Riders keep asking us for something small to carry for a flat on the road. I'd like us to make a mini bike pump that fits a jersey pocket and still gets a road tyre properly hard. That means 7 bar (100 psi) in a tyre that holds about a litre, in no more than 260 strokes, with no more than 220 N of push at the end. The small ones hurt your hand, so give the palm at least 80 mm to push on. Packed away, it should be no more than 280 mm long, 55 mm across at the widest point and 140 g, and it has to stay shut in the pocket.

It must work on both kinds of valve, Schrader (7.7 mm stem) and Presta (6 mm stem, 5.2 mm cap thread), with no adaptors and nothing to swap or set. Once it's on the valve it should hold on by itself, and fixing it there shouldn't take more than 30 N from a thumb. It'll live on bikes in rain, mud and winter salt.

We're planning on 200,000 a year. It'll sell for about $25, so I need it made for $5 or less, assembly included. Remember what we are: a plastics moulder with a small lathe shop. Our moulds can't form threads, so any thread on a moulding is cut afterwards and we pay for it. Assembly is people at benches with hand presses, so please don't give them anything fiddly to adjust.

**Design reasoning**

**What 7 bar and 280 mm leave for the barrel**

A litre at 7 bar takes 7 litres of free air, so 260 strokes need at least 27 cm³ each. The push sets the other limit: 220 N at 0.7 MPa allows 314 mm², a 20 mm bore, with nothing left for friction. A 16 mm bore needs only 141 N, but with a 125 mm stroke it sweeps 25 cm³, or 279 strokes before any loss. I take 18.2 mm: 260 mm², 182 N at 7 bar and 32.5 cm³.

Riders overshoot, so I rate the pump at 8.3 bar (120 psi). That gives 0.83 × 260 = 216 N, and I design the handle for 250 N in line with the rod. I also allow for a 150 N pull at full extension, with 30 N sideways at the handle.

A telescoping barrel would pack shorter but needs a second sliding seal, and one stage fits. Barrel and end cap make 156 mm, shared by 125 of stroke, 4 of rod guide, 3 of rubber buffer, 13.8 of piston, 0.5 of clearance and 9.7 for the head's thread and valve flange.

The barrel is 22 mm aluminium tube, anodised against salt. Its thinnest wall under pressure is 0.9 mm, round the head's seal, where the hoop stress is 0.83 × 10.1 / 0.9 = 9 MPa. The rod is 8 mm aluminium tube with a 4 mm bore, which saves 5 g over a solid one. A push of 250 N at the far end of the palm, 48 mm from the rod's axis, bends it with 12 N·m, or 255 MPa. At the neck's cross pin I reckon that 0.56 of this moment is left, but the hole cuts the section modulus to 23.8 mm³, which makes about 280 MPa. 6061-T6 would yield at about that, and a thicker rod would leave the neck's socket hardly any wall. The tube is therefore 7075-T6, which yields at about 460 MPa and costs somewhat more. This leaves out the notch at the hole's edge and fatigue over many strokes. Both have to be worked out before release; if the hole fails, the pin must be turned to lie across the handle, where its hole hardly weakens the rod in this bending.

I let the piston's O-ring be the intake valve, which saves a separate one. It is 19 mm across when free, so it drags on the bore, and it clears its groove's floor. On the pull it lags 1 mm, against a notched front flange, and air passes under it. On the push it seals on the plain rear flange. A 5 mm rubber ball at the top of the barrel keeps the tyre's air out. The dead space is about 0.5 cm³, which costs 1.75 cm³ a stroke at the mean pressure.

**Two valves and one thumb**

Ports on opposite sides of the head would need 24 mm of wall and gasket, and a clamp that works both ways. I stack them on the front instead, 12 mm apart along the barrel, so that one plunger squeezes both gaskets. A screw collar could do the squeezing, but it means another cut thread and many turns of the fingers. I use a cam lever, which lies along the barrel when released.

The cam moves the plunger 1.6 mm and passes a high point 0.13 mm beyond its locked position, so the rubber's own push holds it. I estimate 340 to 400 N on the plunger and 16 N at the lever's tip, or 25 N with every size tight. Each gasket has a band that grips the stem and a 2 mm lip that seals on its end. The band alone would let air out along a threaded stem.

The unused port must shut itself. A hand switch can be left in the wrong position, and the brief rules out settings. So a rubber ball sits between two seats inside the plunger. A light spring holds it on the Schrader side, which leaves Presta open. A Schrader valve's core pushes a brass pin back, the ball crosses 1.2 mm to the Presta seat, and the pin then opens the core. Air surrounds the plunger's waist between two rings. If it filled the room in front of the plunger instead, it would push on the cam with 0.83 × 276 mm² = 229 N.

**A palm-wide handle in a 55 mm pocket**

A knob as wide as the barrel gives the palm 22 mm, and a fixed T is too wide to pack. The handle therefore folds. It is a polypropylene trough with a soft skin, 97 mm long, and it nests on the barrel. For that its pivot lies 7 mm beside the rod's axis: the trough's floor is 18 mm from the pivot, which is 7 plus the barrel's 11 mm radius. Two beads snap past the barrel, and a rib enters a groove in the end cap, so the rod cannot slide out.

Opened, a tooth on the neck drops behind a 40° flank in the handle, and a rubber ball under the rivet keeps it there. Pumping presses it home. Without friction it holds a push up to 9.3 × tan 40° − 0.3 = 7.5 mm from the pivot, just enough for one on the rod's axis.

**Making it for $5**

Head, lever and neck are glass-filled nylon. The piston, plunger, seats and end cap are acetal, which slides well. All are moulded. Only the head keeps a thread, M20 × 1, because it must come off for greasing, and its ring groove is turned in the same chucking. The end cap snaps in for good. An unslit pilot takes the rod's side load, so that its six fingers only have to hold the pull.

Milling the plunger's ring grooves would keep the mould's parting line off them, but it adds an operation to every piece. I leave them moulded, and the tool must be kept free of flash there. The gaskets are compression moulded, the buffer is cut from sheet, the Schrader pin is cold headed and the springs are coiled. O-rings, balls, pins and the rivet are bought in standard sizes.

The bench first fills the plunger with its spring, ball, pin and seat. Gaskets and plunger slide into the head from behind, and the lever and its pin close it. The check valve goes in from below and the barrel screws on, which traps it. Piston, buffer, end cap and neck are joined to the rod, and pushing the rod home snaps the cap in. The handle is riveted on and the dust cap clipped in place. Every pump is then leak tested on both ports. Nothing is adjusted.

**Against the brief**

- Pressure: 7 bar takes 182 N of the 220 allowed, before friction, with 8.3 as the rating; to be tested, and not shown for every Presta stem. With every size at its worst, a fully threaded Presta stem may leak. The leak test on that port must therefore use such a stem at its smallest, and pumps that fail are held back. That only sorts them: the Presta gasket's lip and band must be resized until the worst case seals too.
- Strokes: 7000 / 30.8 = about 230; to be tested.
- Push: 182 N plus ring friction; to be tested.
- Palm width: not met yet; the handle gives 97 mm, but doesn't hold a push on all of it. A push at the handle's middle, about 22 mm from the pivot, needs friction of roughly 0.3 to hold, more than the 0.2 that I'd count on, and one near the long tip folds the handle. This is the weakest point, and a handle that folds in mid-push can trap the fingers. Before release the sloping flank must give way to a positive lock, let go by hand, that holds a push anywhere on 80 mm of palm. The lock's strength and the bending in neck and end cap have to be worked out and the whole palm tested, and it may cost a part more.
- Packed length: met, 251 mm from the dust cap's tab to the handle's short end.
- Packed width: met, 47 mm across dust cap and lever.
- Mass: met, 120 g; the lock must fit in the 20 g left, together with the 16 mm of extra length if that is needed.
- Staying shut: rib and beads; to be tested.
- Both valves without adaptors or settings: met in layout. Stems need about 10 N to push in.
- Holding on by itself, and thumb force: 16 to 25 N estimated; both to be tested. After release, ring drag can leave the lever a few degrees slack.
- Weather: to be tested. A bare polished rod would dull in salt, so it is anodised like the barrel, at some extra cost. Where that film is broken, 7075 pits more readily than 6061, and the steel cross pins can scratch it in their holes, so the salt test must include those.
- Cost: not costed, so $5 isn't shown; the parts, the lock and the bench time must be priced before release. The single thread on a moulding, the snap-in cap, the moulded grooves and the standard bought parts serve it.

The model doesn't have the lock yet: it still has the sloping flank.

At full stroke only 20.8 mm of rod and piston is guided, so the handle wobbles by about 2 mm each way. Lengthening the guidance to two bores would take 16 mm from the stroke or add it to the length. The wobble stays open: what the 30 N sideways does to end cap and piston at full extension has to be worked out. If they can't take it, the pump must grow by those 16 mm, to 267 of the 280 mm allowed.

design.py (build123d, millimetres) builds the pieces and their assembly, and ends with product, the parts list, where each made piece names the folder of its shop programs. Its other words: bodies: what moves as one, the first standing still; joins: how the copies of a body hold; joints: a tree, each at 0 in the pose drawn; after: joints that move first; holds_by: the pair that keeps a setting, or hand, or load; stops: copies that meet at the end of a range; followers: pushed along until they touch; springs: their two ends; order: each copy with the way it comes from, and how far; show: about six seconds of the product at work; stands: false if it is held, hung or bolted down; limbs: a latch, tab or flap that bends as part of its piece; yearly: how many are made in a year; spec: the ratings, loads, sizes and flows of such a product. Part 1 of 2:

FILE: design.py
"""Mini bicycle pump with a twin-port head and a folding T-handle."""
from math import copysign, cos, hypot, radians, sin, sqrt, tan

from build123d import *


# Barrel, rod and piston
BARREL_D, BARREL_L = 22, 149
BORE = 18.2
BARREL_M, PITCH = 20, 1
GLAND_D, GLAND_L, GLAND_MOUTH, GLAND_LEAD = 20.2, 3.2, 21, 1  # smooth mouth for the head ring
GLAND_FLOOR = 17.8  # that ring's groove in the head, turned so that no parting line crosses it
CATCH_D, CATCH_Z, CATCH_W, CAP_MOUTH, LEAD_IN = 19.3, 4.8, 2, 19.4, 1.4  # groove for the end cap's barbs
PILOT_D, PILOT_L = CAP_MOUTH - 0.1, 1.2  # the cap's unslit pilot takes the rod's side load off its fingers
MOUTH_L, MOUTH_BREAK = PILOT_L + 0.2, 0.2  # its seat in the barrel
ROD_D, ROD_OUT = 8, 85.5
ROD_L, ROD_BORE, ROD_CHAMFER = 132, 4, 0.4  # ROD_L: between neck and piston
SOCKET_D, SOCKET_MOUTH, SOCKET_L = ROD_D + 0.05, ROD_D + 0.3, 12  # drafted, in piston and neck
CROSS_D, CROSS_L, CROSS_Z = 2.5, 12, 5.5  # a spring pin through each socket
PISTON_L, PISTON_D, HUB_D = 13.8, BORE - 0.3, 13.6
RING_BORE, RING_CORD, RING_FLOOR, RING_Z, RING_FLOAT = 14, 2.5, 12.6, 9, 1  # it touches the barrel, and clears the floor
CAP_L, GROOVE_D, GROOVE_Z, GROOVE_W = 7, 18.5, 2, 3
CAP_SPIGOT, GUIDE_L, BUFFER_L, BUFFER_BORE = 6.8, 4, 3, 7.4
FINGERS, FINGER_T, BARB = 6, 1.2, 0.5  # the spigot is slit, and snaps into the barrel
BARB_ROOM = 0.25  # between the barbs and the groove's wall, with the cap seated
STROKE = ROD_L - GUIDE_L - BUFFER_L

# Head: its origin is on the barrel's axis, midway between the ports
HEAD_TOP, FRONT, COLLAR_Z, PIN_X, PIN_D = 14.5, -22, -18, 15, 3
CHEEK = [(17.3, 15), (22, -2.5), (15.8, -10), (14.4, -15)]
PANEL = [(-16.5, 15), (-11, 1), (-8.5, 5.5), (5.2, 5.5), (8.2, 1), (14, 15), (2, 15), (6, 6.8), (-9, 6.8), (-7, 15)]
PAD_W, PAD_TOP, PAD_Y, DOT_PITCH = 14, -1, 11.6, 1.5
HOOK_X, HOOK_Z, HOOK_HALF, BAR_D, STRAP_HALF, EYE_L, TAB_TOP = -13, -16.3, 2, 2, 4.5, 2.8, 17
HEAD_HALF, PORT_Z = 9, 6
SCHRADER, PRESTA = 7.7, 6  # valve stems: Schrader 8V1 and Presta
PORTS = [(PORT_Z, SCHRADER), (-PORT_Z, PRESTA)]
PORT_PLAY, PORT_LEAD, WALL, AIR_D, AIR_X = 0.8, 0.7, 2, 2.2, 2.9
CHAMBER_R, MOUTH_R, PIN_PLAY = 6.3, 6.75, 0.2
SPIGOT_L, POCKET_D, POCKET_L, SEAT_FLANGE, SEAT_STEP = 8.5, 13, 11.5, 1.2, 9.2
SEAT_FLAT = 8.5  # a flat on the valve seat's flange keeps its gate's stub off the barrel
GASKET_L, GASKET_WALL, SKIRT, PRELOAD = 10, 2, {SCHRADER: 1.3, PRESTA: 1.1}, 0.4
LIP_L, LIP_BORE = 2, 5.2  # the gaskets' lip passes a Presta cap thread, and covers the mouth of an 8V1 stem
CAM_LOW, CAM_R, LIFT = 4.5, 3.7, 1.6
CAM_HIGH = hypot(CAM_LOW - CAM_R, CAM_LOW + LIFT - CAM_R) + CAM_R
SPIGOT_END, GASKET_X = COLLAR_Z - SPIGOT_L, FRONT + WALL
PLUNGER_X, PLUNGER_END = GASKET_X + GASKET_L, PIN_X - CAM_LOW
NOSE_L, NOSE_IN, TIP_ROOM = 2.7, 0.8, 11.5
SEAL_R, SEAL_CORD = 5.2, 1.5
SEALS = [(-5.2, 6.15, SEAL_R), (8, 6.3, SEAL_R + 0.1)]  # the plunger's grooves follow the chamber's draft: x, radius of flanges and floor
BALL_D, THROAT = 5, 3  # check valve and selector, both on 90 degree seats
CHECK_LIFT, CHECK_Z = 1, BALL_D / sqrt(2)

# Selector, on the Schrader port's axis; depths count from the plunger's front
INSERT_D, INSERT_L, INSERT_GLAND, SELECT_APEX, SELECT_LIFT, SELECT_FLOOR = 5.8, 7, 2.2, 4.5, 1.2, 16.3
PUSH_D, PUSH_L, FOOT_D, FOOT_L = 1.6, 10.5, 2.4, 0.8  # the Schrader pin
RISER_X, PLUG_D, PLUG_Z, PRESS = 3.6, 3, 9.8, 0.08  # the passage down to the Presta port, and the ball that closes its top
SELECT_Z = SELECT_APEX + BALL_D / sqrt(2)
FOOT_Z = SELECT_Z - BALL_D / 2 - FOOT_L

# Springs: outside diameter, wire, active coils and free length
CHECK_SPRING, SELECT_SPRING = (3.25, 0.25, 7, 6.8), (2.6, 0.2, 8, 7.5)
CHECK_SPRING_Z, SELECT_SPRING_Z = [z + sqrt((BALL_D / 2) ** 2 - (d / 2 - wire) ** 2)
                                   for z, (d, wire, *_) in ((CHECK_Z, CHECK_SPRING), (SELECT_Z, SELECT_SPRING))]
CHECK_SPRING_L, SELECT_SPRING_L = POCKET_L - CHECK_SPRING_Z, SELECT_FLOOR - SELECT_SPRING_Z

# Lever and neck, as rows of z, x from, x to, half width and fullness
PADDLE = [(-3.5, 0, 7.7, 8.7, 6), (-14, -0.4, 7.6, 8, 4.5), (-26, 0, 6.5, 7.6, 4), (-37, 0.4, 5.2, 7.5, 4),
          (-45, 1.8, 5.6, 6.6, 3.5), (-50, 3.4, 6.4, 4.6, 3), (-52.5, 4.5, 6.3, 1.8, 2.5)]
NECK = [(-2, -9.9, 9.9, 9.9, 2), (-7.5, -7.4, 7.5, 7.4, 2), (-12.5, -5.3, 6, 5.6, 2.2), (-17.5, -3.5, 5.3, 4.4, 2.6),
        (-22.5, -2.3, 5.8, 4, 3.2), (-27.5, -1.1, 7.2, 4, 3.5), (-35, 3.5, 10.4, 4, 3.5)]
RIB_W, RIB = 1.8, [(-3, -3), (5.5, -3), (5.5, -26), (0.8, -14)]  # the rib in the paddle's hollow, and its outline in x and z
NECK_D, PIVOT_X, PIVOT_DROP, RECESS_D, RECESS_AT = 20, 7, 34, 4.8, (1.9, -24.3)
SHIELD_W, SHIELD_L, SHIELD_X, SHIELD_H = 10, 16, 0.7, 0.8
EYE_D, EYE_HALF, SLOT_HALF, RIVET_D = 8.4, 7.2, 7.5, 4
STOP_LOW, STOP_TOP = 5.2, 6.5  # the faces that meet when the handle is open, above the pivot
# Detent: a tooth under the eye seats behind a ramp in the handle, and the pump stroke presses it home
TOOTH_L, TOOTH_HALF, TOOTH_TIP, FLANK, CLICK = 9.3, 4.6, 0.3, 40, 1
DETENT_BALL, DETENT_AT = 4, (0.6, -3.45)  # a rubber ball under the rivet is its spring

# Handle: its origin is the pivot, and its trough lies along X; rows of x, half width, bottom and crease
SHELL = [(-74, 10.6, -19.3, -14.5), (-61, 12.6, -19.7, -13.2), (-47, 13.3, -20, -11.7), (-34, 13.3, -19.9, -9), (-21, 12.4, -18.2, -6.8),
         (-8, 11, -15.4, -5.2), (4, 10.2, -11.7, -2.2), (15, 9, -7.5, 0.7), (27, 5.8, -1, 3.8)]
TROUGH = [(-76, 11.7, -18.05), (-31, 11.25, -18.05), (-22, 10.4, -16.4), (-6, SLOT_HALF, -13), (5, SLOT_HALF, -9.6), (19, 5.3, -3.6)]
THUMB = [(-46, 9, -23.2, -18.5), (-33, 9, -21.3, -16.5), (-20, 8, -18.5, -14)]
SKIN, SLOT_END, RIVET_GRIP = 1, 1.4, 21
BEAD_R, BEAD_GAP, BEAD_Z, BEAD_X = 1.2, 20.6, -2.9, -42  # two beads snap past the barrel's middle
TILT, SWING, ROD_TURN = 14, 90, -20

# Heights in the product
PIVOT_Z = 14
NECK_Z = PIVOT_Z + CLICK + PIVOT_DROP  # the tooth stands on the ramp
CAP_Z = NECK_Z + ROD_OUT
BARREL_Z = CAP_Z + CAP_L
HEAD_Z = BARREL_Z + BARREL_L - COLLAR_Z
PISTON_Z = NECK_Z + ROD_L
SEAT_Z = HEAD_Z + SPIGOT_END


def pair(feature):
    """A feature and its twin on the far side."""
    return [feature, feature.mirror(Plane.XZ)]


def turned(*points):
    """A profile of (radius, z), revolved about Z."""
    with BuildPart() as part:
        with BuildSketch(Plane.XZ):
            Polygon(*points, align=None)
        revolve(axis=Axis.Z)
    return part.part


def on_port(z, x=PLUNGER_X):
    """Lays a turned piece along a port's axis."""
    return Pos(x, 0, z) * Rot(0, 90, 0)


def obround(radius, x0, x1, taper=0):
    """The outline round both ports, from x0 to x1."""
    with BuildPart() as part:
        with BuildSketch(Plane.YZ.offset(x0)):
            SlotCenterToCenter(2 * PORT_Z, 2 * radius, rotation=90)
        extrude(amount=x1 - x0, taper=taper)
    return part.part


def ovals(rows):
    """A smooth body through oval sections along Z."""
    with BuildPart() as part:
        for z, x0, x1, half, n in rows:
            bulge = lambda v: copysign(abs(v) ** (2 / n), v)
            turns = [radians(a) for a in range(95, 455, 10)]
            with BuildSketch(Plane.XY.offset(z)):
                with BuildLine():
                    Spline([((x0 + x1 + (x1 - x0) * bulge(cos(t))) / 2, half * bulge(sin(t))) for t in turns], periodic=True)
                make_face()
        loft()
    return part.part


def hull(rows, grow=0, draft=0, top=14, ruled=False):
    """A body through U sections along X: an arc from crease to crease, and straight sides."""
    with BuildPart() as part:
        for x, half, bottom, crease in rows:
            side = half + grow
            rim = side + (top - crease) * tan(radians(draft))
            with BuildSketch(Plane.YZ.offset(x)):
                with BuildLine():
                    ThreePointArc((-side, crease), (0, bottom - grow), (side, crease))
                    Polyline((side, crease), (rim, top), (-rim, top), (-side, crease))
                make_face()
        loft(ruled=ruled)
    return part.part


def make_barrel():
    r, out, m, core, gland, catch = BORE / 2, BARREL_D / 2, BARREL_M / 2, (BARREL_M - PITCH) / 2, GLAND_D / 2, CATCH_D / 2
    head_end = [(GLAND_MOUTH / 2, 0), (gland, GLAND_LEAD), (gland, GLAND_L), (m, GLAND_L + 0.1), (m, SPIGOT_L), (core, SPIGOT_L),
                (core, SPIGOT_L + SEAT_FLANGE), (r, SPIGOT_L + SEAT_FLANGE)]
    cap_end = [(r, CATCH_Z + CATCH_W + LEAD_IN), (catch, CATCH_Z + CATCH_W), (catch, CATCH_Z), (r, CATCH_Z), (r, MOUTH_L + LEAD_IN),
               (CAP_MOUTH / 2, MOUTH_L), (CAP_MOUTH / 2, MOUTH_BREAK), (CAP_MOUTH / 2 + MOUTH_BREAK, 0)]
    return turned((out - 0.2, 0), (out, 0.2), (out, BARREL_L - 0.2), (out - 0.2, BARREL_L), *[(x, BARREL_L - z) for x, z in head_end], *cap_end)


def make_rod():
    end = [(ROD_BORE / 2, SOCKET_L), (ROD_D / 2 - ROD_CHAMFER, SOCKET_L), (ROD_D / 2, SOCKET_L - ROD_CHAMFER)]
    with BuildPart() as rod:
        add(turned(*[(r, -z) for r, z in end], *[(r, ROD_L + z) for r, z in end[::-1]]))
        with Locations((0, 0, -CROSS_Z), (0, 0, ROD_L + CROSS_Z)):
            Cylinder(CROSS_D / 2, 2 * ROD_D, rotation=(0, 90, 0), mode=Mode.SUBTRACT)
    return rod.part


def make_piston():
    r, floor, ring_top = PISTON_D / 2, RING_FLOOR / 2, RING_Z + RING_CORD + RING_FLOAT
    with BuildPart() as piston:
        add(turned((SOCKET_MOUTH / 2, 0), (HUB_D / 2, 0), (HUB_D / 2, RING_Z - 1.8), (r, RING_Z - 1.7), (r, RING_Z), (floor, RING_Z),
                   (floor, ring_top), (r, ring_top), (r, PISTON_L - 0.3), (r - 0.3, PISTON_L), (0, PISTON_L), (0, SOCKET_L),
                   (SOCKET_D / 2, SOCKET_L)))
        with Locations((0, 0, CROSS_Z)):  # behind the ring, so that no air passes the pin
            Cylinder(CROSS_D / 2 + 0.05, 2 * HUB_D, rotation=(90, 0, 0), mode=Mode.SUBTRACT)
        # The ring seals on the plain rear flange; when it lies forward, air goes under it and through two notches
        with BuildSketch(Plane.XY.offset(ring_top)), PolarLocations(floor + 2, 2, start_angle=90):
            Rectangle(4.8, 4)
        extrude(amount=2, mode=Mode.SUBTRACT)
    return piston.part


def make_buffer():
    with BuildPart() as buffer:
        with BuildSketch():
            Circle(HUB_D / 2)
            Circle(BUFFER_BORE / 2, mode=Mode.SUBTRACT)
        extrude(amount=BUFFER_L)
    return buffer.part


def cap_slits():
    with BuildPart() as slits:
        with BuildSketch(Plane.XY.offset(CAP_L + PILOT_L)), PolarLocations(BORE / 2, FINGERS):
            Rectangle(5, 1.3)
        extrude(amount=CAP_SPIGOT - PILOT_L + 1, taper=-1)
    return slits.solids()


def make_end_cap():
    out, groove, guide, top = BARREL_D / 2, GROOVE_D / 2, ROD_D / 2 + 0.12, CAP_L + CAP_SPIGOT
    spigot, barb = BORE / 2 - 0.05, CAP_L + CATCH_Z + BARB_ROOM
    with BuildPart() as cap:
        add(turned((guide, 0), (out - 0.3, 0), (out, 0.3), (out, GROOVE_Z), (groove, GROOVE_Z), (groove, GROOVE_Z + GROOVE_W),
                   (out, GROOVE_Z + GROOVE_W), (out, CAP_L), (PILOT_D / 2, CAP_L), (PILOT_D / 2, CAP_L + PILOT_L), (spigot, CAP_L + PILOT_L),
                   (spigot, barb), (spigot + BARB, barb), (spigot + BARB, barb + 0.5),
                   (spigot - 0.15, top), (spigot - FINGER_T + 0.05, top), (spigot - FINGER_T - 0.1, GUIDE_L), (guide, GUIDE_L)))
        add(cap_slits(), mode=Mode.SUBTRACT)
        with BuildSketch(), PolarLocations(guide, 3, start_angle=90):
            Circle(1)  # intake vents
        extrude(amount=GUIDE_L, mode=Mode.SUBTRACT)
    return cap.part


def head_bar(inset=0):
    """The head's rounded section along X, roofed for draft."""
    y, z = HEAD_HALF - inset, HEAD_TOP - inset
    with BuildPart() as bar:
        with BuildSketch(Plane.YZ) as section:
            Polygon((0, -z), (y, 0.2 - z), (y, z - 0.2), (0, z), (-y, z - 0.2), (-y, 0.2 - z), align=None)
            fillet([v for v in section.vertices() if abs(v.X) > 1], 3 - inset)
        extrude(amount=30, both=True)
    return bar.part


def pad_outline(inset):
    with BuildSketch() as outline:
        with BuildLine():
            half = PAD_W / 2 - inset
            EllipticalCenterArc((0, -HEAD_TOP), half, HEAD_TOP + PAD_TOP - inset, start_angle=0, arc_size=180)
            Line((-half, -HEAD_TOP), (half, -HEAD_TOP))
        make_face()
    return outline.sketch


def head_ports():
    """Both ports, with a lead-in for the stem."""
    mouth = lambda r: turned((0, 0), (r + PORT_LEAD, 0), (r, PORT_LEAD), (r, WALL), (0, WALL))
    return [on_port(z, FRONT) * mouth((stem + PORT_PLAY) / 2) for z, stem in PORTS]


def head_chamber():
    """A pocket for each gasket, the plunger's bore, and a wider mouth that lets the rings pass the pin's holes."""
    with BuildPart() as chamber:
        add(obround(CHAMBER_R, PLUNGER_X + NOSE_IN, PIN_X, taper=-0.5))
        add(obround(MOUTH_R, PLUNGER_END + 1, 30, taper=-0.5))
        add(obround(MOUTH_R, PLUNGER_END + 1, PLUNGER_END - 1, taper=15))
        with BuildSketch(Plane.YZ.offset(GASKET_X)):
            for z, stem in PORTS:
                with Locations((0, z)):
                    Circle(stem / 2 + GASKET_WALL)
        extrude(amount=GASKET_L + NOSE_IN, taper=-0.5)
        with BuildSketch(Plane.YZ.offset(FRONT)), Locations((4.6, -0.6)):
            Circle(0.75)  # vents the room in front of the plunger
        extrude(amount=WALL + GASKET_L + NOSE_IN, taper=-0.5)
    return chamber.part


def head_pocket():
    """Room for the check valve, round a post for its spring, and the passage up to the plunger."""
    r, post = POCKET_D / 2, CHECK_Z + BALL_D / 2 + CHECK_LIFT
    with BuildPart() as pocket:
        add(turned((0, 0), (r + 0.45, 0), (r + 0.1, 1), (r, POCKET_L), (CHECK_SPRING[0] / 2 - CHECK_SPRING[1], POCKET_L), (1.1, post), (0, post)))
        with BuildSketch(Plane.XY.offset(POCKET_L)), Locations((AIR_X, 0)):
            Circle(AIR_D / 2)
        extrude(amount=3)
    return Pos(0, 0, SPIGOT_END) * pocket.part


def make_head():
    """Body, port cover and lever cheeks in one moulding."""
    out, m, floor, end = BARREL_D / 2, BARREL_M / 2, GLAND_FLOOR / 2, SPIGOT_END
    with BuildPart() as panel:
        with BuildSketch(Plane.XZ):
            Polygon(*PANEL, align=None)
        extrude(amount=HEAD_HALF + 1, both=True)
        add(head_bar(0.6), mode=Mode.SUBTRACT)
    with BuildPart() as side:
        # Finger pad: a rim round a dimpled field
        with BuildSketch(Plane.XZ.offset(6)):
            add(pad_outline(0))
        with BuildSketch(Plane.XZ.offset(PAD_Y)):
            add(pad_outline(0.4))
        loft()
    with BuildPart() as hollows:
        with BuildSketch(Plane.XZ.offset(PAD_Y - 0.7)):
            add(pad_outline(1.3))
        extrude(amount=1)
        with BuildSketch(Plane.XZ.offset(PAD_Y - 1.1)):
            for row, count in enumerate((6, 6, 6, 6, 4, 4, 4, 2)):
                with Locations((0, 1 - HEAD_TOP + row * DOT_PITCH)), GridLocations(DOT_PITCH, 1, count, 1):
                    Circle(0.4)
        extrude(amount=1)
        # Notch between the ports, and a ring round the pin
        with BuildSketch(Plane.XZ.offset(HEAD_HALF - 1)) as notch:
            Polygon((FRONT, -5), (FRONT + 8, 0), (FRONT, 5), align=None)
            fillet(notch.vertices().sort_by(Axis.X)[-1], 1)
        extrude(amount=2)
        with BuildSketch(Plane.XZ.offset(HEAD_HALF - 0.5)), Locations((PIN_X, 0)):
            Circle(3.6)
            Circle(2.6, mode=Mode.SUBTRACT)
        extrude(amount=1)
    with BuildPart() as head:
        add(head_bar())
        with BuildSketch(Plane.XZ) as outline:
            Polygon((FRONT + 2.5, -15), (FRONT, -12), (FRONT, 15), *CHEEK, align=None)
            fillet(outline.vertices().sort_by(Axis.X)[-1], 6)
            fillet(outline.vertices().group_by(Axis.Y)[-1].sort_by(Axis.X)[-1], 3)
        extrude(amount=HEAD_HALF + 1, both=True, taper=1, mode=Mode.INTERSECT)
        with BuildSketch():
            Polygon((FRONT - 1, -5.6), (FRONT + 3, -10.2), (30, -10.2), (30, 10.2), (FRONT + 3, 10.2), (FRONT - 1, 5.6), align=None)
        extrude(amount=20, both=True, mode=Mode.INTERSECT)
        add(panel.part, mode=Mode.SUBTRACT)
        # Collar, with its ring groove and threaded spigot
        add(turned((0, end), (m - 0.7, end), (m, end + 0.7), (m, COLLAR_Z - GLAND_L), (floor, COLLAR_Z - GLAND_L),
                   (floor, COLLAR_Z - GLAND_LEAD), (m, COLLAR_Z - GLAND_LEAD), (m, COLLAR_Z), (out, COLLAR_Z),
                   (out, -HEAD_TOP + 0.5), (HEAD_HALF - 0.5, -2), (0, -2)))
        # Hook for the dust cap's bar
        with BuildSketch(Plane.XZ), Locations((HOOK_X, HOOK_Z)):
            Circle(2.1)
            with Locations((1.6, 1)):
                Rectangle(5, 3)
            Circle(BAR_D / 2 + 0.1, mode=Mode.SUBTRACT)
            with Locations((-2, 0)):
                Rectangle(4, 0.6 * BAR_D, mode=Mode.SUBTRACT)
        extrude(amount=HOOK_HALF, both=True)
        add(pair(side.part))
        add(pair(hollows.part), mode=Mode.SUBTRACT)
        add([head_chamber(), head_pocket(), *head_ports()], mode=Mode.SUBTRACT)
        with BuildSketch(Plane.XZ), Locations((PIN_X, 0)):
            Circle((PIN_D + PIN_PLAY) / 2)
        extrude(amount=HEAD_HALF, both=True, mode=Mode.SUBTRACT)
    return head.part


def make_valve_seat():  # its flange lies between the head's spigot and a step in the barrel
    flange, r, gland, top = (BARREL_M - PITCH) / 2 - 0.1, POCKET_D / 2, 5.3, POCKET_L - 0.2
    with BuildPart() as seat:
        add(turned((THROAT / 2, -SEAT_FLANGE), (flange, -SEAT_FLANGE), (flange, 0), (r, 0), (r - 0.1, SEAT_STEP), (gland, SEAT_STEP),
                   (gland, top), (4.1, top), (3.35, top - 1.5), (3.25, 3.25), (THROAT / 2, THROAT / 2)))
        split(bisect_by=Plane.YZ.offset(SEAT_FLAT), keep=Keep.BOTTOM)
    return seat.part


def make_spring(sizes, length):
    out, wire = sizes[0] / 2, sizes[1]
    return turned((out - wire, 0), (out, 0), (out, length), (out - wire, length))


def make_gasket(stem):  # 65 Shore A, drawn at its free size
    """A band that grips the stem, a thinner skirt that presses on the band, and a lip that seals on the stem's end, clear of its thread."""
    r, out, end = stem / 2, stem / 2 + GASKET_WALL, GASKET_L + PRELOAD
    skirt, lip = out - SKIRT[stem], end - LIP_L
    return turned((r + 0.5, 0), (out, 0), (out, end), (LIP_BORE / 2, end), (LIP_BORE / 2, lip), (skirt - 0.5, lip), (skirt, lip - 0.5),
                  (skirt, 3.9), (r - 0.05, 2.6), (r - 0.05, 1))


def plunger_bores():
    """The selector's room with its rear seat; room for a Presta tip, and its passage."""
    r, gland, throat, apex = INSERT_D / 2, INSERT_D / 2 + 1.15, THROAT / 2, SELECT_Z + SELECT_LIFT + BALL_D / sqrt(2)
    selector = turned((0, NOSE_L), (gland + 0.3, NOSE_L), (gland, NOSE_L + 0.6), (gland, NOSE_L + INSERT_GLAND), (r, NOSE_L + INSERT_GLAND),
                      (r, INSERT_L), (r - 0.05, apex - r + 0.05), (throat, apex - throat), (throat - 0.05, SELECT_FLOOR), (0, SELECT_FLOOR))
    with BuildPart() as presta:
        with BuildSketch(Plane.YZ.offset(PLUNGER_X)), Locations((0, -PORT_Z)):
            Circle(2.85)
        extrude(amount=TIP_ROOM, taper=0.5)
        with BuildSketch(Plane.YZ.offset(PLUNGER_X)), Locations((0, 1.5 - PORT_Z)):
            Circle(AIR_D / 2)  # off centre, so that the tip can't cover it
        extrude(amount=RISER_X - PLUNGER_X)
    return [on_port(PORT_Z) * selector, presta.part]

def plunger_riser():
    r, seat = AIR_D / 2, (PLUG_D - PRESS) / 2
    apex = PLUG_Z - PLUG_D / sqrt(2)
    return Pos(RISER_X, 0, 0) * turned((0, -PORT_Z), (r - 0.1, -PORT_Z), (r, apex + r - 0.1), (seat, apex + seat - 0.1), (seat, 13), (0, 13))

def make_plunger():
    face, waist = PLUNGER_X + NOSE_L, SEALS[0][0]
    with BuildPart() as plunger:
        # Waist: a boss behind each port, the riser and a web
        with BuildSketch(Plane.YZ.offset(waist)), Locations((0, PORT_Z), (0, -PORT_Z)):
            Circle(4.4)
        extrude(amount=RISER_X - 1 - waist)
        with BuildSketch(Plane.YZ.offset(waist)):
            Rectangle(2, 17)
            with Locations((0, PORT_Z)):
                Circle(3)
        extrude(amount=SEALS[1][0] - waist)
        with Locations((RISER_X, 0, 2)):
            Cylinder(2.7, 18.4)
        add(obround(CHAMBER_R - 0.4, face, PLUNGER_END), mode=Mode.INTERSECT)
        # A greased ring at each end keeps the air in the waist, and its push off the cam
        # In their grooves the mould's split leaves no flash, and a step of 0.03 at most
        for (x, flange, floor), x0, x1 in zip(SEALS, (face, SEALS[1][0] - 2.1), (waist + 2.1, PLUNGER_END)):
            add(obround(flange, x0, x1))
            add(obround(flange + 1, x - 1, x + 1) - obround(floor, x - 1, x + 1), mode=Mode.SUBTRACT)
        with BuildSketch(Plane.YZ.offset(PLUNGER_X)), Locations((0, -PORT_Z)):
            Circle(PRESTA / 2 + GASKET_WALL - 0.1)  # nose for the Presta gasket
        extrude(amount=NOSE_L)
        with BuildSketch(Plane.YZ.offset(PLUNGER_END)), Locations((0, PORT_Z), (0, -PORT_Z)):
            Circle(2.9)  # cored, beside the cam's track
        extrude(amount=-2.4, mode=Mode.SUBTRACT)
        add([*plunger_bores(), plunger_riser()], mode=Mode.SUBTRACT)
        with Locations((PLUNGER_X + SELECT_Z + SELECT_LIFT / 2, 0, PORT_Z)):
            Cylinder(AIR_D / 2, 12, rotation=(90, 0, 0), mode=Mode.SUBTRACT)  # inlet between the seats
    return plunger.part


def make_selector_seat():  # it is also the nose for the Schrader gasket, which holds it in
    nose, r, throat = SCHRADER / 2 + GASKET_WALL - 0.1, (INSERT_D + PRESS) / 2, THROAT / 2
    with BuildPart() as seat:
        add(turned((throat - 0.05, 0), (nose, 0), (nose, NOSE_L), (r + 0.04, NOSE_L), (r, NOSE_L + INSERT_GLAND), (r, INSERT_L - 0.3),
                   (r - 0.15, INSERT_L), (INSERT_L - SELECT_APEX, INSERT_L), (throat, SELECT_APEX + throat)))
        with BuildSketch(), PolarLocations(PUSH_D / 2 + 0.6, 3):
            Rectangle(1.1, 0.9)  # ribs guide the pin and keep it in; the air passes between them
        extrude(amount=FOOT_Z - 0.05, taper=0.5)
    return seat.part


PIN_PROFILE = [(0, -PUSH_L), (PUSH_D / 2 - 0.2, -PUSH_L), (PUSH_D / 2, 0.2 - PUSH_L), (PUSH_D / 2, 0), (FOOT_D / 2, 0),
               (FOOT_D / 2, FOOT_L - 0.3), (FOOT_D / 2 - 0.3, FOOT_L), (0, FOOT_L)]


def make_schrader_pin():
    """The valve's core pushes it back, which shifts the ball to the Presta seat; from there it opens the core."""
    return turned(*PIN_PROFILE)


def make_lever():
    high = CAM_LOW + LIFT
    with BuildPart() as lever:
        add(ovals(PADDLE))
        # The shoulders clear the cheeks, and stop on them at both ends of the swing
        with BuildSketch(Plane.XZ):
            Polygon((-3, -3), (-3, -14.5), (-0.4, -14.5), (1.1, -10.1), (5.8, -4.7), (9, -3.8), (9, -3), align=None)
        extrude(amount=10, both=True, mode=Mode.SUBTRACT)
        # Cam: a flat for each setting, with the high point between them
        with BuildSketch(Plane.XZ) as cam:
            Polygon((-CAM_LOW, -3.5), (2, -7.5), (3, -10), (5.8, -10), (5.8, 0), (4, high), (-CAM_LOW, high), align=None)
            fillet(cam.vertices().group_by(Axis.X)[0], CAM_R)
            fillet([v for v in cam.vertices() if v.X > 3 and v.Y > -1], 1.5)
        extrude(amount=CHAMBER_R - 0.1, both=True, taper=0.6)
        with BuildSketch(Plane.XZ):
            Circle(3)  # hub
        extrude(amount=MOUTH_R - 0.15, both=True)
        with BuildSketch(Plane.XZ):
            Circle(PIN_D / 2)
        extrude(amount=8, both=True, mode=Mode.SUBTRACT)
        add(paddle_hollow(), mode=Mode.SUBTRACT)
        add(paddle_rib())
    return lever.part


def paddle_rib():  # it ties the paddle to the cam, across the notch that clears the cheeks
    with BuildPart() as rib:
        with BuildSketch(Plane.YZ.offset(6)):
            Rectangle(RIB_W, 60)
        extrude(amount=-10, taper=0.6)
        with BuildSketch(Plane.XZ):
            Polygon(*RIB, align=None)
        extrude(amount=RIB_W, both=True, mode=Mode.INTERSECT)
    return rib.part


def paddle_hollow():
    with BuildPart() as hollow:
        for width, z0, z1, corner in ((10.6, -45.5, -11.5, 4.5), (8.6, -20, -3.6, 1.5)):
            with BuildSketch(Plane.YZ.offset(-5)), Locations((0, (z0 + z1) / 2)):
                RectangleRounded(width, z1 - z0, corner)
            extrude(amount=12, taper=1)
        with BuildSketch(Plane.XZ):
            Polygon((-6, -3), (3.6, -3), (5.4, -9), (5.4, -15), (4.4, -26), (3.2, -37), (3.5, -47), (-6, -47), align=None)
        extrude(amount=7, both=True, mode=Mode.INTERSECT)
    return hollow.part


def plug_hollows():
    with BuildPart() as hollows:
        with BuildSketch(Plane.YZ.offset(FRONT)):
            for z, stem in PORTS:
                with Locations((0, z)):
                    Circle(stem / 2 - 0.9)
        extrude(amount=4, taper=-2)
    return hollows.solids()


def make_dust_cap():
    with BuildPart() as cap:
        # Flap, narrowing into the strap
        with BuildSketch(Plane.YZ.offset(FRONT)) as flap:
            Polygon((-3, -13), (3, -13), (6.5, -10), (6.5, 12), (-6.5, 12), (-6.5, -10), align=None)
            fillet([v for v in flap.vertices() if abs(v.X) > 4], 3.5)
        extrude(amount=-2.4)
        fillet(cap.faces().sort_by(Axis.X)[0].edges(), 1.4)
        with BuildSketch(Plane.YZ.offset(FRONT - 0.6)), Locations((0, TAB_TOP - 4)):
            RectangleRounded(7, 8, 2.5)  # finger tab
        extrude(amount=-1.5)
        with BuildSketch(Plane.XZ):
            with BuildLine():
                FilletPolyline((FRONT - 1.3, -7), (FRONT - 1, HOOK_Z + 0.6), (HOOK_X, HOOK_Z), radius=3.5)
                offset(amount=0.8, side=Side.BOTH)
            make_face()
        extrude(amount=STRAP_HALF, both=True)
        # Eye and bar for the hook
        with Locations((HOOK_X, 0, HOOK_Z)):
            Box(2 * EYE_L, 2 * HOOK_HALF + 0.4, 4, mode=Mode.SUBTRACT)
        with BuildSketch(Plane.XZ), Locations((HOOK_X, HOOK_Z)):
            Circle(BAR_D / 2)
        extrude(amount=STRAP_HALF, both=True)
        # Plugs that grip the ports
        with BuildSketch(Plane.YZ.offset(FRONT)):
            for z, stem in PORTS:
                with Locations((0, z)):
                    Circle((stem + PORT_PLAY) / 2 + 0.3)
        extrude(amount=WALL)
        chamfer([e for e in cap.edges(Select.LAST).filter_by(GeomType.CIRCLE) if e.center().X > FRONT + 1], 0.5)
        add(plug_hollows(), mode=Mode.SUBTRACT)
    return cap.part


def neck_hollow():  # the pocket for the detent's ball, and a slot that cores the stem above it
    x, z = DETENT_AT
    with BuildPart() as hollow:
        with BuildSketch(Plane.YZ.offset(PIVOT_X + x + DETENT_BALL / 2)), Locations((0, z - PIVOT_DROP)):
            RectangleRounded(DETENT_BALL - 0.2, DETENT_BALL, 1.4)
        extrude(amount=-10, taper=-0.5)
        with BuildSketch(Plane.YZ.offset(PIVOT_X - 3.8)), Locations((0, -PIVOT_DROP)):
            SlotOverall(6, 2, rotation=90)
        extrude(amount=-6, taper=-0.5)
    return hollow.part


def neck_socket():
    return turned((0, 0), (SOCKET_MOUTH / 2, 0), (SOCKET_D / 2, -SOCKET_L), (2, -SOCKET_L), (1.6, -19), (0, -19))


def neck_pin_hole():
    with BuildPart() as hole:
        with BuildSketch(Plane.YZ.offset(-NECK_D / 2)), Locations((0, -CROSS_Z)):
            Circle(CROSS_D / 2)
        extrude(amount=NECK_D, taper=-0.6)
    return hole.part


def make_neck():
    with BuildPart() as shield:
        add(ovals([(z, x0 + 0.5, x1 - 0.5, half + SHIELD_H, n) for z, x0, x1, half, n in NECK]))
        with BuildSketch(Plane.XZ), Locations((SHIELD_X, -2.4)):
            Ellipse(SHIELD_W / 2, SHIELD_L)
            Rectangle(NECK_D, NECK_D, align=(Align.CENTER, Align.MIN), mode=Mode.SUBTRACT)
        extrude(amount=NECK_D, both=True, mode=Mode.INTERSECT)
        Cylinder(NECK_D / 2 - 0.2, 2 * PIVOT_DROP, mode=Mode.INTERSECT)
    r = EYE_D / 2
    heel = (r - TOOTH_TIP) * tan(radians(FLANK)) - TOOTH_L
    with BuildPart() as eye:  # its chamfers clear the trough's round floor
        with BuildSketch(Plane.XZ), Locations((PIVOT_X, -PIVOT_DROP - CLICK / 2)):
            SlotCenterToCenter(CLICK, EYE_D, rotation=90)
        extrude(amount=EYE_HALF, both=True, taper=0.6)
        chamfer([e for e in eye.edges() if abs(e.center().Y) > EYE_HALF - 0.1], 1.2)
    with BuildPart() as neck:
        Cylinder(NECK_D / 2, 2.5, align=(Align.CENTER, Align.CENTER, Align.MAX))
        fillet(neck.edges().sort_by(Axis.Z)[-1], 1)
        add([ovals(NECK), shield.part, eye.part])
        with BuildSketch(Plane.XZ), Locations((PIVOT_X + SLOT_END, STOP_TOP - PIVOT_DROP)):
            Rectangle(3.6, 4.5, align=(Align.MAX, Align.MAX))  # stop lug
        extrude(amount=EYE_HALF, both=True, taper=0.6)
        with BuildSketch(Plane.XZ), Locations((PIVOT_X, -PIVOT_DROP)):
            Polygon((-r - 3.3, 4.5), (-r, heel), (-TOOTH_TIP, -TOOTH_L), (TOOTH_TIP, -TOOTH_L), (r, heel), (r - 0.3, 1), (-1, 4.5),
                    align=None)  # tooth
        extrude(amount=TOOTH_HALF, both=True, taper=0.6)
        with BuildSketch(Plane.XZ), Locations((PIVOT_X, -PIVOT_DROP - CLICK / 2)):
            SlotCenterToCenter(CLICK, RIVET_D + 0.25, rotation=90)  # lets the tooth climb the ramp
        extrude(amount=EYE_HALF, both=True, mode=Mode.SUBTRACT)
        with BuildSketch(Plane.XZ.offset(2)), Locations(RECESS_AT):
            Circle(RECESS_D / 2)
        add(pair(extrude(amount=5, taper=-1, mode=Mode.PRIVATE)), mode=Mode.SUBTRACT)
        add([neck_hollow(), neck_socket(), neck_pin_hole()], mode=Mode.SUBTRACT)
    return neck.part


def handle_outside():
    """The handle before it is hollowed."""
    with BuildPart() as outside:
        add(hull(SHELL))
        with BuildSketch(Plane.XZ):
            with BuildLine():
                ThreePointArc((-45, 1.7), (-22, 2.6), (10.5, 8.6))
                Polyline((10.5, 8.6), (24.8, 0.4), (24.8, -2.5), (23.5, -8), (0, -25), (-71, -25), (-71, -18.9), (-45, 1.7))
            make_face()
        extrude(amount=15, both=True, taper=2, mode=Mode.INTERSECT)
        with BuildSketch(Plane.XZ):
            Circle(4.4)
        extrude(amount=RIVET_GRIP / 2, both=True)
        with BuildSketch(Plane.XZ.offset(RIVET_GRIP / 2)):
            Circle(3.8)
        add(pair(extrude(amount=2, mode=Mode.PRIVATE)), mode=Mode.SUBTRACT)
    return outside.part


def handle_room():
    """The trough, and the pocket under the closed short end."""
    with BuildPart() as room:
        add(hull([(x, half, bottom, bottom + 0.97 * half) for x, half, bottom in TROUGH], draft=0.6, ruled=True))
        with BuildSketch(Plane.XZ):
            Polygon((SLOT_END, STOP_LOW), (9, STOP_LOW - 0.4), (20, -0.4), (20, 15), (SLOT_END + 0.1, 15), align=None)
        extrude(amount=12, both=True, mode=Mode.SUBTRACT)
        # Rib that enters the end cap's groove
        with BuildSketch(Plane.XY.offset(-19)), Locations((-PIVOT_DROP - GROOVE_Z - GROOVE_W + 1.35, 0)):
            Rectangle(1.7, 16)
        extrude(amount=2.5, taper=2, mode=Mode.SUBTRACT)
        # Detent: the flank that the tooth seats on, and the ramp that it rides on when folding
        flank = Axis((TOOTH_TIP, -TOOTH_L, 0), (cos(radians(FLANK)), sin(radians(FLANK)), 0))
        ramp = Axis(Vector(0, CLICK - TOOTH_L).rotate(Axis.Z, TILT), (cos(radians(TILT)), sin(radians(TILT)), 0))
        with BuildSketch(Plane.XZ):
            Polygon(flank.position - flank.direction * 5, flank.intersect(ramp), ramp.position + ramp.direction * 19, (20, -13), align=None)
        extrude(amount=12, both=True, mode=Mode.SUBTRACT)
        with BuildSketch(Plane.YZ.offset(BEAD_X)), Locations((0, BEAD_Z)), GridLocations(BEAD_GAP + 2 * BEAD_R, 1, 2, 1):
            Circle(BEAD_R)
        extrude(amount=-12, taper=0.5, mode=Mode.SUBTRACT)
    return room.part


def make_handle():
    with BuildPart() as handle:
        add(handle_outside())
        add(handle_room(), mode=Mode.SUBTRACT)
        Cylinder(RIVET_D / 2 + 0.1, 30, rotation=(90, 0, 0), mode=Mode.SUBTRACT)
    return handle.part


def grip_outside():
    """The soft skin, before the handle is taken out of it."""
    with BuildPart() as thumb:
        add(hull(THUMB, top=-12))
        with BuildSketch(Plane.XZ):
            Polygon((-42.3, -24), (-19, -24), (-19, -11), (-30, -16), (-44.3, -20), align=None)
        extrude(amount=10, both=True, taper=2, mode=Mode.INTERSECT)
    with BuildPart() as outside:
        add(hull(SHELL, grow=SKIN))
        add(thumb.part)
        with BuildSketch(Plane.XZ):
            with BuildLine():
                ThreePointArc((-55.5, -20), (-21.5, -6.8), (12, 9))
                Polyline((12, 9), (26, 1), (26, -2.5), (24.7, -9), (0, -26), (-55, -26), (-55.5, -20))
            make_face()
        extrude(amount=16, both=True, taper=2, mode=Mode.INTERSECT)
        # Openings round the rivet, and a teardrop window on each side
        with BuildSketch(Plane.XZ):
            Circle(4.5)
        extrude(amount=16, both=True, mode=Mode.SUBTRACT)
        with BuildSketch(Plane.XZ):
            with BuildLine():
                ThreePointArc((5, -8.6), (10.5, -5.7), (15.3, -1.7))
                ThreePointArc((15.3, -1.7), (17.8, -2), (17.3, -4.4))
                ThreePointArc((17.3, -4.4), (11.4, -7.6), (5, -9.2))
                Line((5, -9.2), (5, -8.6))
            make_face()
        extrude(amount=16, both=True, mode=Mode.SUBTRACT)
    return outside.part


def make_grip():
    with BuildPart() as grip:
        add(grip_outside())
        add(handle_outside(), mode=Mode.SUBTRACT)
    return grip.part


def make_o_ring(bore, cord):
    return Torus((bore + cord) / 2, cord / 2)


def make_plunger_ring():  # a round ring, lying in one of the plunger's oblong grooves
    with BuildPart() as ring:
        add(obround(SEAL_R + SEAL_CORD, -SEAL_CORD / 2, SEAL_CORD / 2))
        add(obround(SEAL_R, -SEAL_CORD, SEAL_CORD), mode=Mode.SUBTRACT)
        fillet([e for e in ring.edges() if e.bounding_box().size.X < 0.1], 0.48 * SEAL_CORD)
    return ring.part


def make_lever_pin():  # three ridges on its middle third bite in the lever; drawn as one band
    half = [(0, HEAD_HALF), (PIN_D / 2 - 0.3, HEAD_HALF), (PIN_D / 2, HEAD_HALF - 0.3), (PIN_D / 2, 3.5), (PIN_D / 2 + 0.04, 3)]
    return turned(*half, *[(r, -z) for r, z in half[::-1]])


def make_cross_pin():  # 2.8 across before it is driven in; its slot is left out
    out, inner, half = CROSS_D / 2 + 0.02, CROSS_D / 2 - 0.5, CROSS_L / 2
    return turned((inner, -half), (out, -half), (out, half), (inner, half))


def make_rivet():
    with BuildPart() as rivet:
        with BuildSketch(Plane.XZ):
            with BuildLine():
                r, grip = RIVET_D / 2, RIVET_GRIP
                RadiusArc((0, 2.4), (3.5, 0), 3.75)
                Polyline((3.5, 0), (r, 0), (r, -grip), (3.5, -grip))
                RadiusArc((3.5, -grip), (0, -grip - 2.4), 3.75)
                Line((0, -grip - 2.4), (0, 2.4))
            make_face()
        revolve(axis=Axis.Z)
    return rivet.part


AT_HEAD, AT_SEAT = Pos(0, 0, HEAD_Z), Pos(0, 0, SEAT_Z)
AT_NECK = Pos(0, 0, NECK_Z) * Rot(0, 0, ROD_TURN)
AT_EYE = AT_NECK * Pos(PIVOT_X, 0, -PIVOT_DROP)
AT_PIVOT, AT_SELECTOR = AT_EYE * Pos(0, 0, -CLICK), AT_HEAD * on_port(PORT_Z)

if __name__ == "__main__":
    assembly = Compound(children=[
        Pos(0, 0, BARREL_Z) * make_barrel(),  # Barrel-1
        AT_HEAD * make_head(),  # Head-1
        Pos(0, 0, HEAD_Z + COLLAR_Z - (GLAND_LEAD + GLAND_L) / 2) * make_o_ring(17.5, 1.5),  # Head ring-1
        AT_SEAT * make_valve_seat(),  # Valve seat-1
        AT_SEAT * Pos(0, 0, SEAT_STEP + 0.8) * make_o_ring(10.5, 1.5),  # Seat ring-1
        AT_SEAT * Pos(0, 0, CHECK_Z) * Sphere(BALL_D / 2),  # Check ball-1
        AT_SEAT * Pos(0, 0, CHECK_SPRING_Z) * make_spring(CHECK_SPRING, CHECK_SPRING_L),  # Check spring-1
        AT_HEAD * on_port(PORT_Z, GASKET_X) * make_gasket(SCHRADER),  # Gasket-1
        AT_HEAD * on_port(-PORT_Z, GASKET_X) * make_gasket(PRESTA),  # Presta gasket-1
        AT_HEAD * make_plunger(),  # Plunger-1
        *[AT_HEAD * Pos(x, 0, 0) * make_plunger_ring() for x, *_ in SEALS],  # Plunger ring
        AT_HEAD * Pos(RISER_X, 0, PLUG_Z) * Sphere(PLUG_D / 2),  # Plug-1
        AT_SELECTOR * make_selector_seat(),  # Selector seat-1
        AT_SELECTOR * Pos(0, 0, NOSE_L + 1.3) * make_o_ring(5.5, 1.5),  # Selector ring-1
        AT_SELECTOR * Pos(0, 0, FOOT_Z) * make_schrader_pin(),  # Schrader pin-1
        AT_SELECTOR * Pos(0, 0, SELECT_Z) * Sphere(BALL_D / 2),  # Selector ball-1
        AT_SELECTOR * Pos(0, 0, SELECT_SPRING_Z) * make_spring(SELECT_SPRING, SELECT_SPRING_L),  # Selector spring-1
        AT_HEAD * Pos(PIN_X, 0, 0) * make_lever(),  # Lever-1
        AT_HEAD * Pos(PIN_X, 0, 0) * Rot(-90, 0, 0) * make_lever_pin(),  # Lever pin-1
        AT_HEAD * make_dust_cap(),  # Dust cap-1
        Pos(0, 0, CAP_Z) * make_end_cap(),  # End cap-1
        AT_NECK * make_rod(),  # Rod-1
        AT_NECK * Pos(0, 0, ROD_L) * Rot(0, 0, 90) * make_piston(),  # Piston-1
        *[AT_NECK * Pos(0, 0, z) * Rot(0, 90, 0) * make_cross_pin() for z in (ROD_L + CROSS_Z, -CROSS_Z)],  # Cross pin
        Pos(0, 0, PISTON_Z + RING_Z + RING_CORD / 2) * make_o_ring(RING_BORE, RING_CORD),  # Piston ring-1
        Pos(0, 0, PISTON_Z - BUFFER_L) * make_buffer(),  # Buffer-1
        AT_NECK * make_neck(),  # Neck-1
        AT_PIVOT * Rot(0, TILT, 0) * make_handle(),  # Handle-1
        AT_PIVOT * Rot(0, TILT, 0) * make_grip(),  # Grip-1
        AT_EYE * Pos(DETENT_AT[0], 0, DETENT_AT[1]) * Sphere(DETENT_BALL / 2),  # Detent ball-1
        AT_PIVOT * Pos(0, -RIVET_GRIP / 2, 0) * Rot(90, 0, 0) * make_rivet(),  # Handle rivet-1
    ])


def made(folder, material, finish, **more):
    return {"folder": folder, "material": material, "finish": finish, **more}


def rubber(name):
    return {"bought": name, "material": "rubber NBR", "finish": "black rubber"}


def thread(male, d, z0, z1):
    return {"male": male, "d": d, "pitch": PITCH, "from": [0, 0, z0], "to": [0, 0, z1]}


def put(*copies, way=None, travel=30):
    return {"put": list(copies), **({"from": way, "travel": travel} if way else {})}


BLACK, GREY, NYLON, ACETAL = "#1c1c1c plastic", "#9a9ab0 plastic", "PA6-GF30", "acetal (POM)"
RATED_BAR, OPEN_CAP, LOCKED, IN_CHAMBER = 8.3, 180, 90, [0, 0, SEAT_Z - 5]
UP, DOWN, BACK, FORE = [0, 0, 1], [0, 0, -1], [1, 0, 0], [-1, 0, 0]
ACROSS = [-sin(radians(ROD_TURN)), cos(radians(ROD_TURN)), 0]
ALONG = [ACROSS[1], -ACROSS[0], 0]

product = {
    "name": "Mini bicycle pump",
    "yearly": 200000,
    "stands": False,

    "pieces": {
        "Barrel": made("barrel", "aluminium 6063-T6", "#141414 anodised", threads=[thread(False, BARREL_M, BARREL_L - GLAND_L, BARREL_L - SPIGOT_L)]),
        "Head": made("head", NYLON, BLACK, threads=[thread(True, BARREL_M, SPIGOT_END, COLLAR_Z - GLAND_L)]),
        "Valve seat": made("valve_seat", ACETAL, "white plastic"),
        "Check spring": made("check_spring", "stainless steel 304", "stainless steel"),
        "Gasket": made("gasket", "rubber NBR", "black rubber"),
        "Presta gasket": made("presta_gasket", "rubber NBR", "black rubber"),
        "Plunger": made("plunger", ACETAL, "white plastic"),
        "Selector seat": made("selector_seat", ACETAL, "white plastic"),
        "Selector spring": made("selector_spring", "stainless steel 304", "stainless steel"),
        "Schrader pin": made("schrader_pin", "brass C260", "brass"),
        "Lever": made("lever", NYLON, GREY),
        "Dust cap": made("dust_cap", "TPE", GREY),
        "End cap": made("end_cap", ACETAL, BLACK),
        "Rod": made("rod", "aluminium 7075-T6", "#141414 anodised"),
        "Piston": made("piston", ACETAL, "white plastic"),
        "Buffer": made("buffer", "rubber NBR", "black rubber"),
        "Neck": made("neck", NYLON, BLACK),
        "Handle": made("handle", "PP", BLACK),
        "Grip": made("grip", "TPE", GREY),
        "Head ring": rubber("ORING 17.5x1.5"),
        "Seat ring": rubber("ORING 10.5x1.5"),
        "Selector ring": rubber("ORING 5.5x1.5"),
        "Piston ring": rubber("ORING 14x2.5"),
        "Plunger ring": rubber("O-ring 18 x 1.5, NBR 70"),
        "Check ball": rubber("valve ball 5 mm, NBR"),
        "Selector ball": rubber("valve ball 5 mm, NBR"),
        "Detent ball": rubber("ball 4 mm, NBR 90 Shore A"),
        "Plug": {"bought": "BALL 3", "material": "stainless steel 304", "finish": "stainless steel"},
        "Lever pin": {"bought": "grooved pin ISO 8742 3x18", "material": "stainless steel 303", "finish": "stainless steel"},
        "Cross pin": {"bought": "spring pin ISO 8752 2.5x12", "material": "stainless spring steel 301", "finish": "stainless steel"},
        # Semi-tubular and set to height, so that it neither swells in the eye nor crushes the walls; drawn solid
        "Handle rivet": {"bought": "RIVET 4x21", "material": "stainless steel 304", "finish": "stainless steel"},
    },
    "bodies": {
        "frame": ["Barrel-1", "Head-1", "End cap-1"],
        "rod": ["Rod-1", "Piston-1", "Buffer-1", "Neck-1", "Cross pin-1", "Cross pin-2", "Detent ball-1"],
        "piston ring": ["Piston ring-1"],
        "rivet": ["Handle rivet-1"],
        "handle": ["Handle-1", "Grip-1"],
        "lever": ["Lever-1", "Lever pin-1"],
        "plunger": ["Plunger-1", "Plunger ring-1", "Plunger ring-2", "Plug-1", "Selector seat-1", "Selector ring-1", "Selector spring-1"],
        "Schrader pin": ["Schrader pin-1"],
        "selector": ["Selector ball-1"],
        "check ball": ["Check ball-1"],
    },
    "joins": [
        ["Lever pin-1", "Lever-1", "press"],  # grooved; it is drifted out to change the gaskets
        ["Selector seat-1", "Plunger-1", "press"], ["Plug-1", "Plunger-1", "press"],
        ["End cap-1", "Barrel-1", "snap"],
        ["Cross pin-1", "Rod-1", "press"], ["Cross pin-2", "Rod-1", "press"],  # by their own spring
        ["Buffer-1", "Rod-1", "press"],  # stretched on
        ["Grip-1", "Handle-1", "overmould"],
        ["Dust cap-1", "Head-1", "snap"],  # its bar in the hook
    ],
    "joints": [
        {"name": "stroke", "type": "turn-slide", "on": "frame", "moves": "rod", "at": [0, 0, CAP_Z], "axis": UP,
         "range": [ROD_OUT - STROKE, ROD_OUT], "holds_by": ["Piston ring-1", "Barrel-1"]},
        # The bore's friction and the air move the ring in its groove
        {"name": "intake", "type": "slide", "on": "rod", "moves": "piston ring", "at": [0, 0, PISTON_Z + RING_Z], "axis": UP,
         "range": [0, RING_FLOAT], "holds_by": "load"},
        {"name": "click", "type": "slide", "on": "rod", "moves": "rivet", "at": list(AT_PIVOT.position), "axis": UP, "range": [0, CLICK]},
        # It folds flat only with the rod home
        {"name": "fold", "type": "hinge", "on": "rivet", "moves": "handle", "at": list(AT_PIVOT.position), "axis": ACROSS,
         "range": [-TILT, SWING - TILT], "after": {"stroke.slide": ROD_OUT}, "holds_by": ["Handle-1", "Neck-1"]},
        {"name": "lock", "type": "hinge", "on": "frame", "moves": "lever", "at": [PIN_X, 0, HEAD_Z], "axis": [0, -1, 0],
         "range": [0, LOCKED], "holds_by": ["Lever-1", "Plunger-1"]},
        {"name": "squeeze", "type": "slide", "on": "frame", "moves": "plunger", "at": [0, 0, HEAD_Z], "axis": FORE, "range": [0, CAM_HIGH - CAM_LOW]},
        # At rest the spring shuts the Schrader port and leaves the Presta port open; a Schrader valve pushes the pin in
        {"name": "depress", "type": "slide", "on": "plunger", "moves": "Schrader pin", "at": list(AT_SELECTOR.position), "axis": BACK,
         "range": [0, SELECT_LIFT], "holds_by": "load"},
        {"name": "select", "type": "slide", "on": "plunger", "moves": "selector", "at": list(AT_SELECTOR.position), "axis": BACK,
         "range": [0, SELECT_LIFT]},
        {"name": "check", "type": "slide", "on": "frame", "moves": "check ball", "at": [0, 0, SEAT_Z + CHECK_Z], "axis": UP,
         "range": [0, CHECK_LIFT]},
    ],
    "limbs": [{"name": "uncap", "of": "Dust cap-1", "box": [[FRONT - 4, -8, HOOK_Z - 2], [FRONT + 3, 8, TAB_TOP + 1]],
               "at": [FRONT + 3, 0, HEAD_Z + HOOK_Z + 0.4], "axis": [0, -1, 0], "range": [0, OPEN_CAP]}],
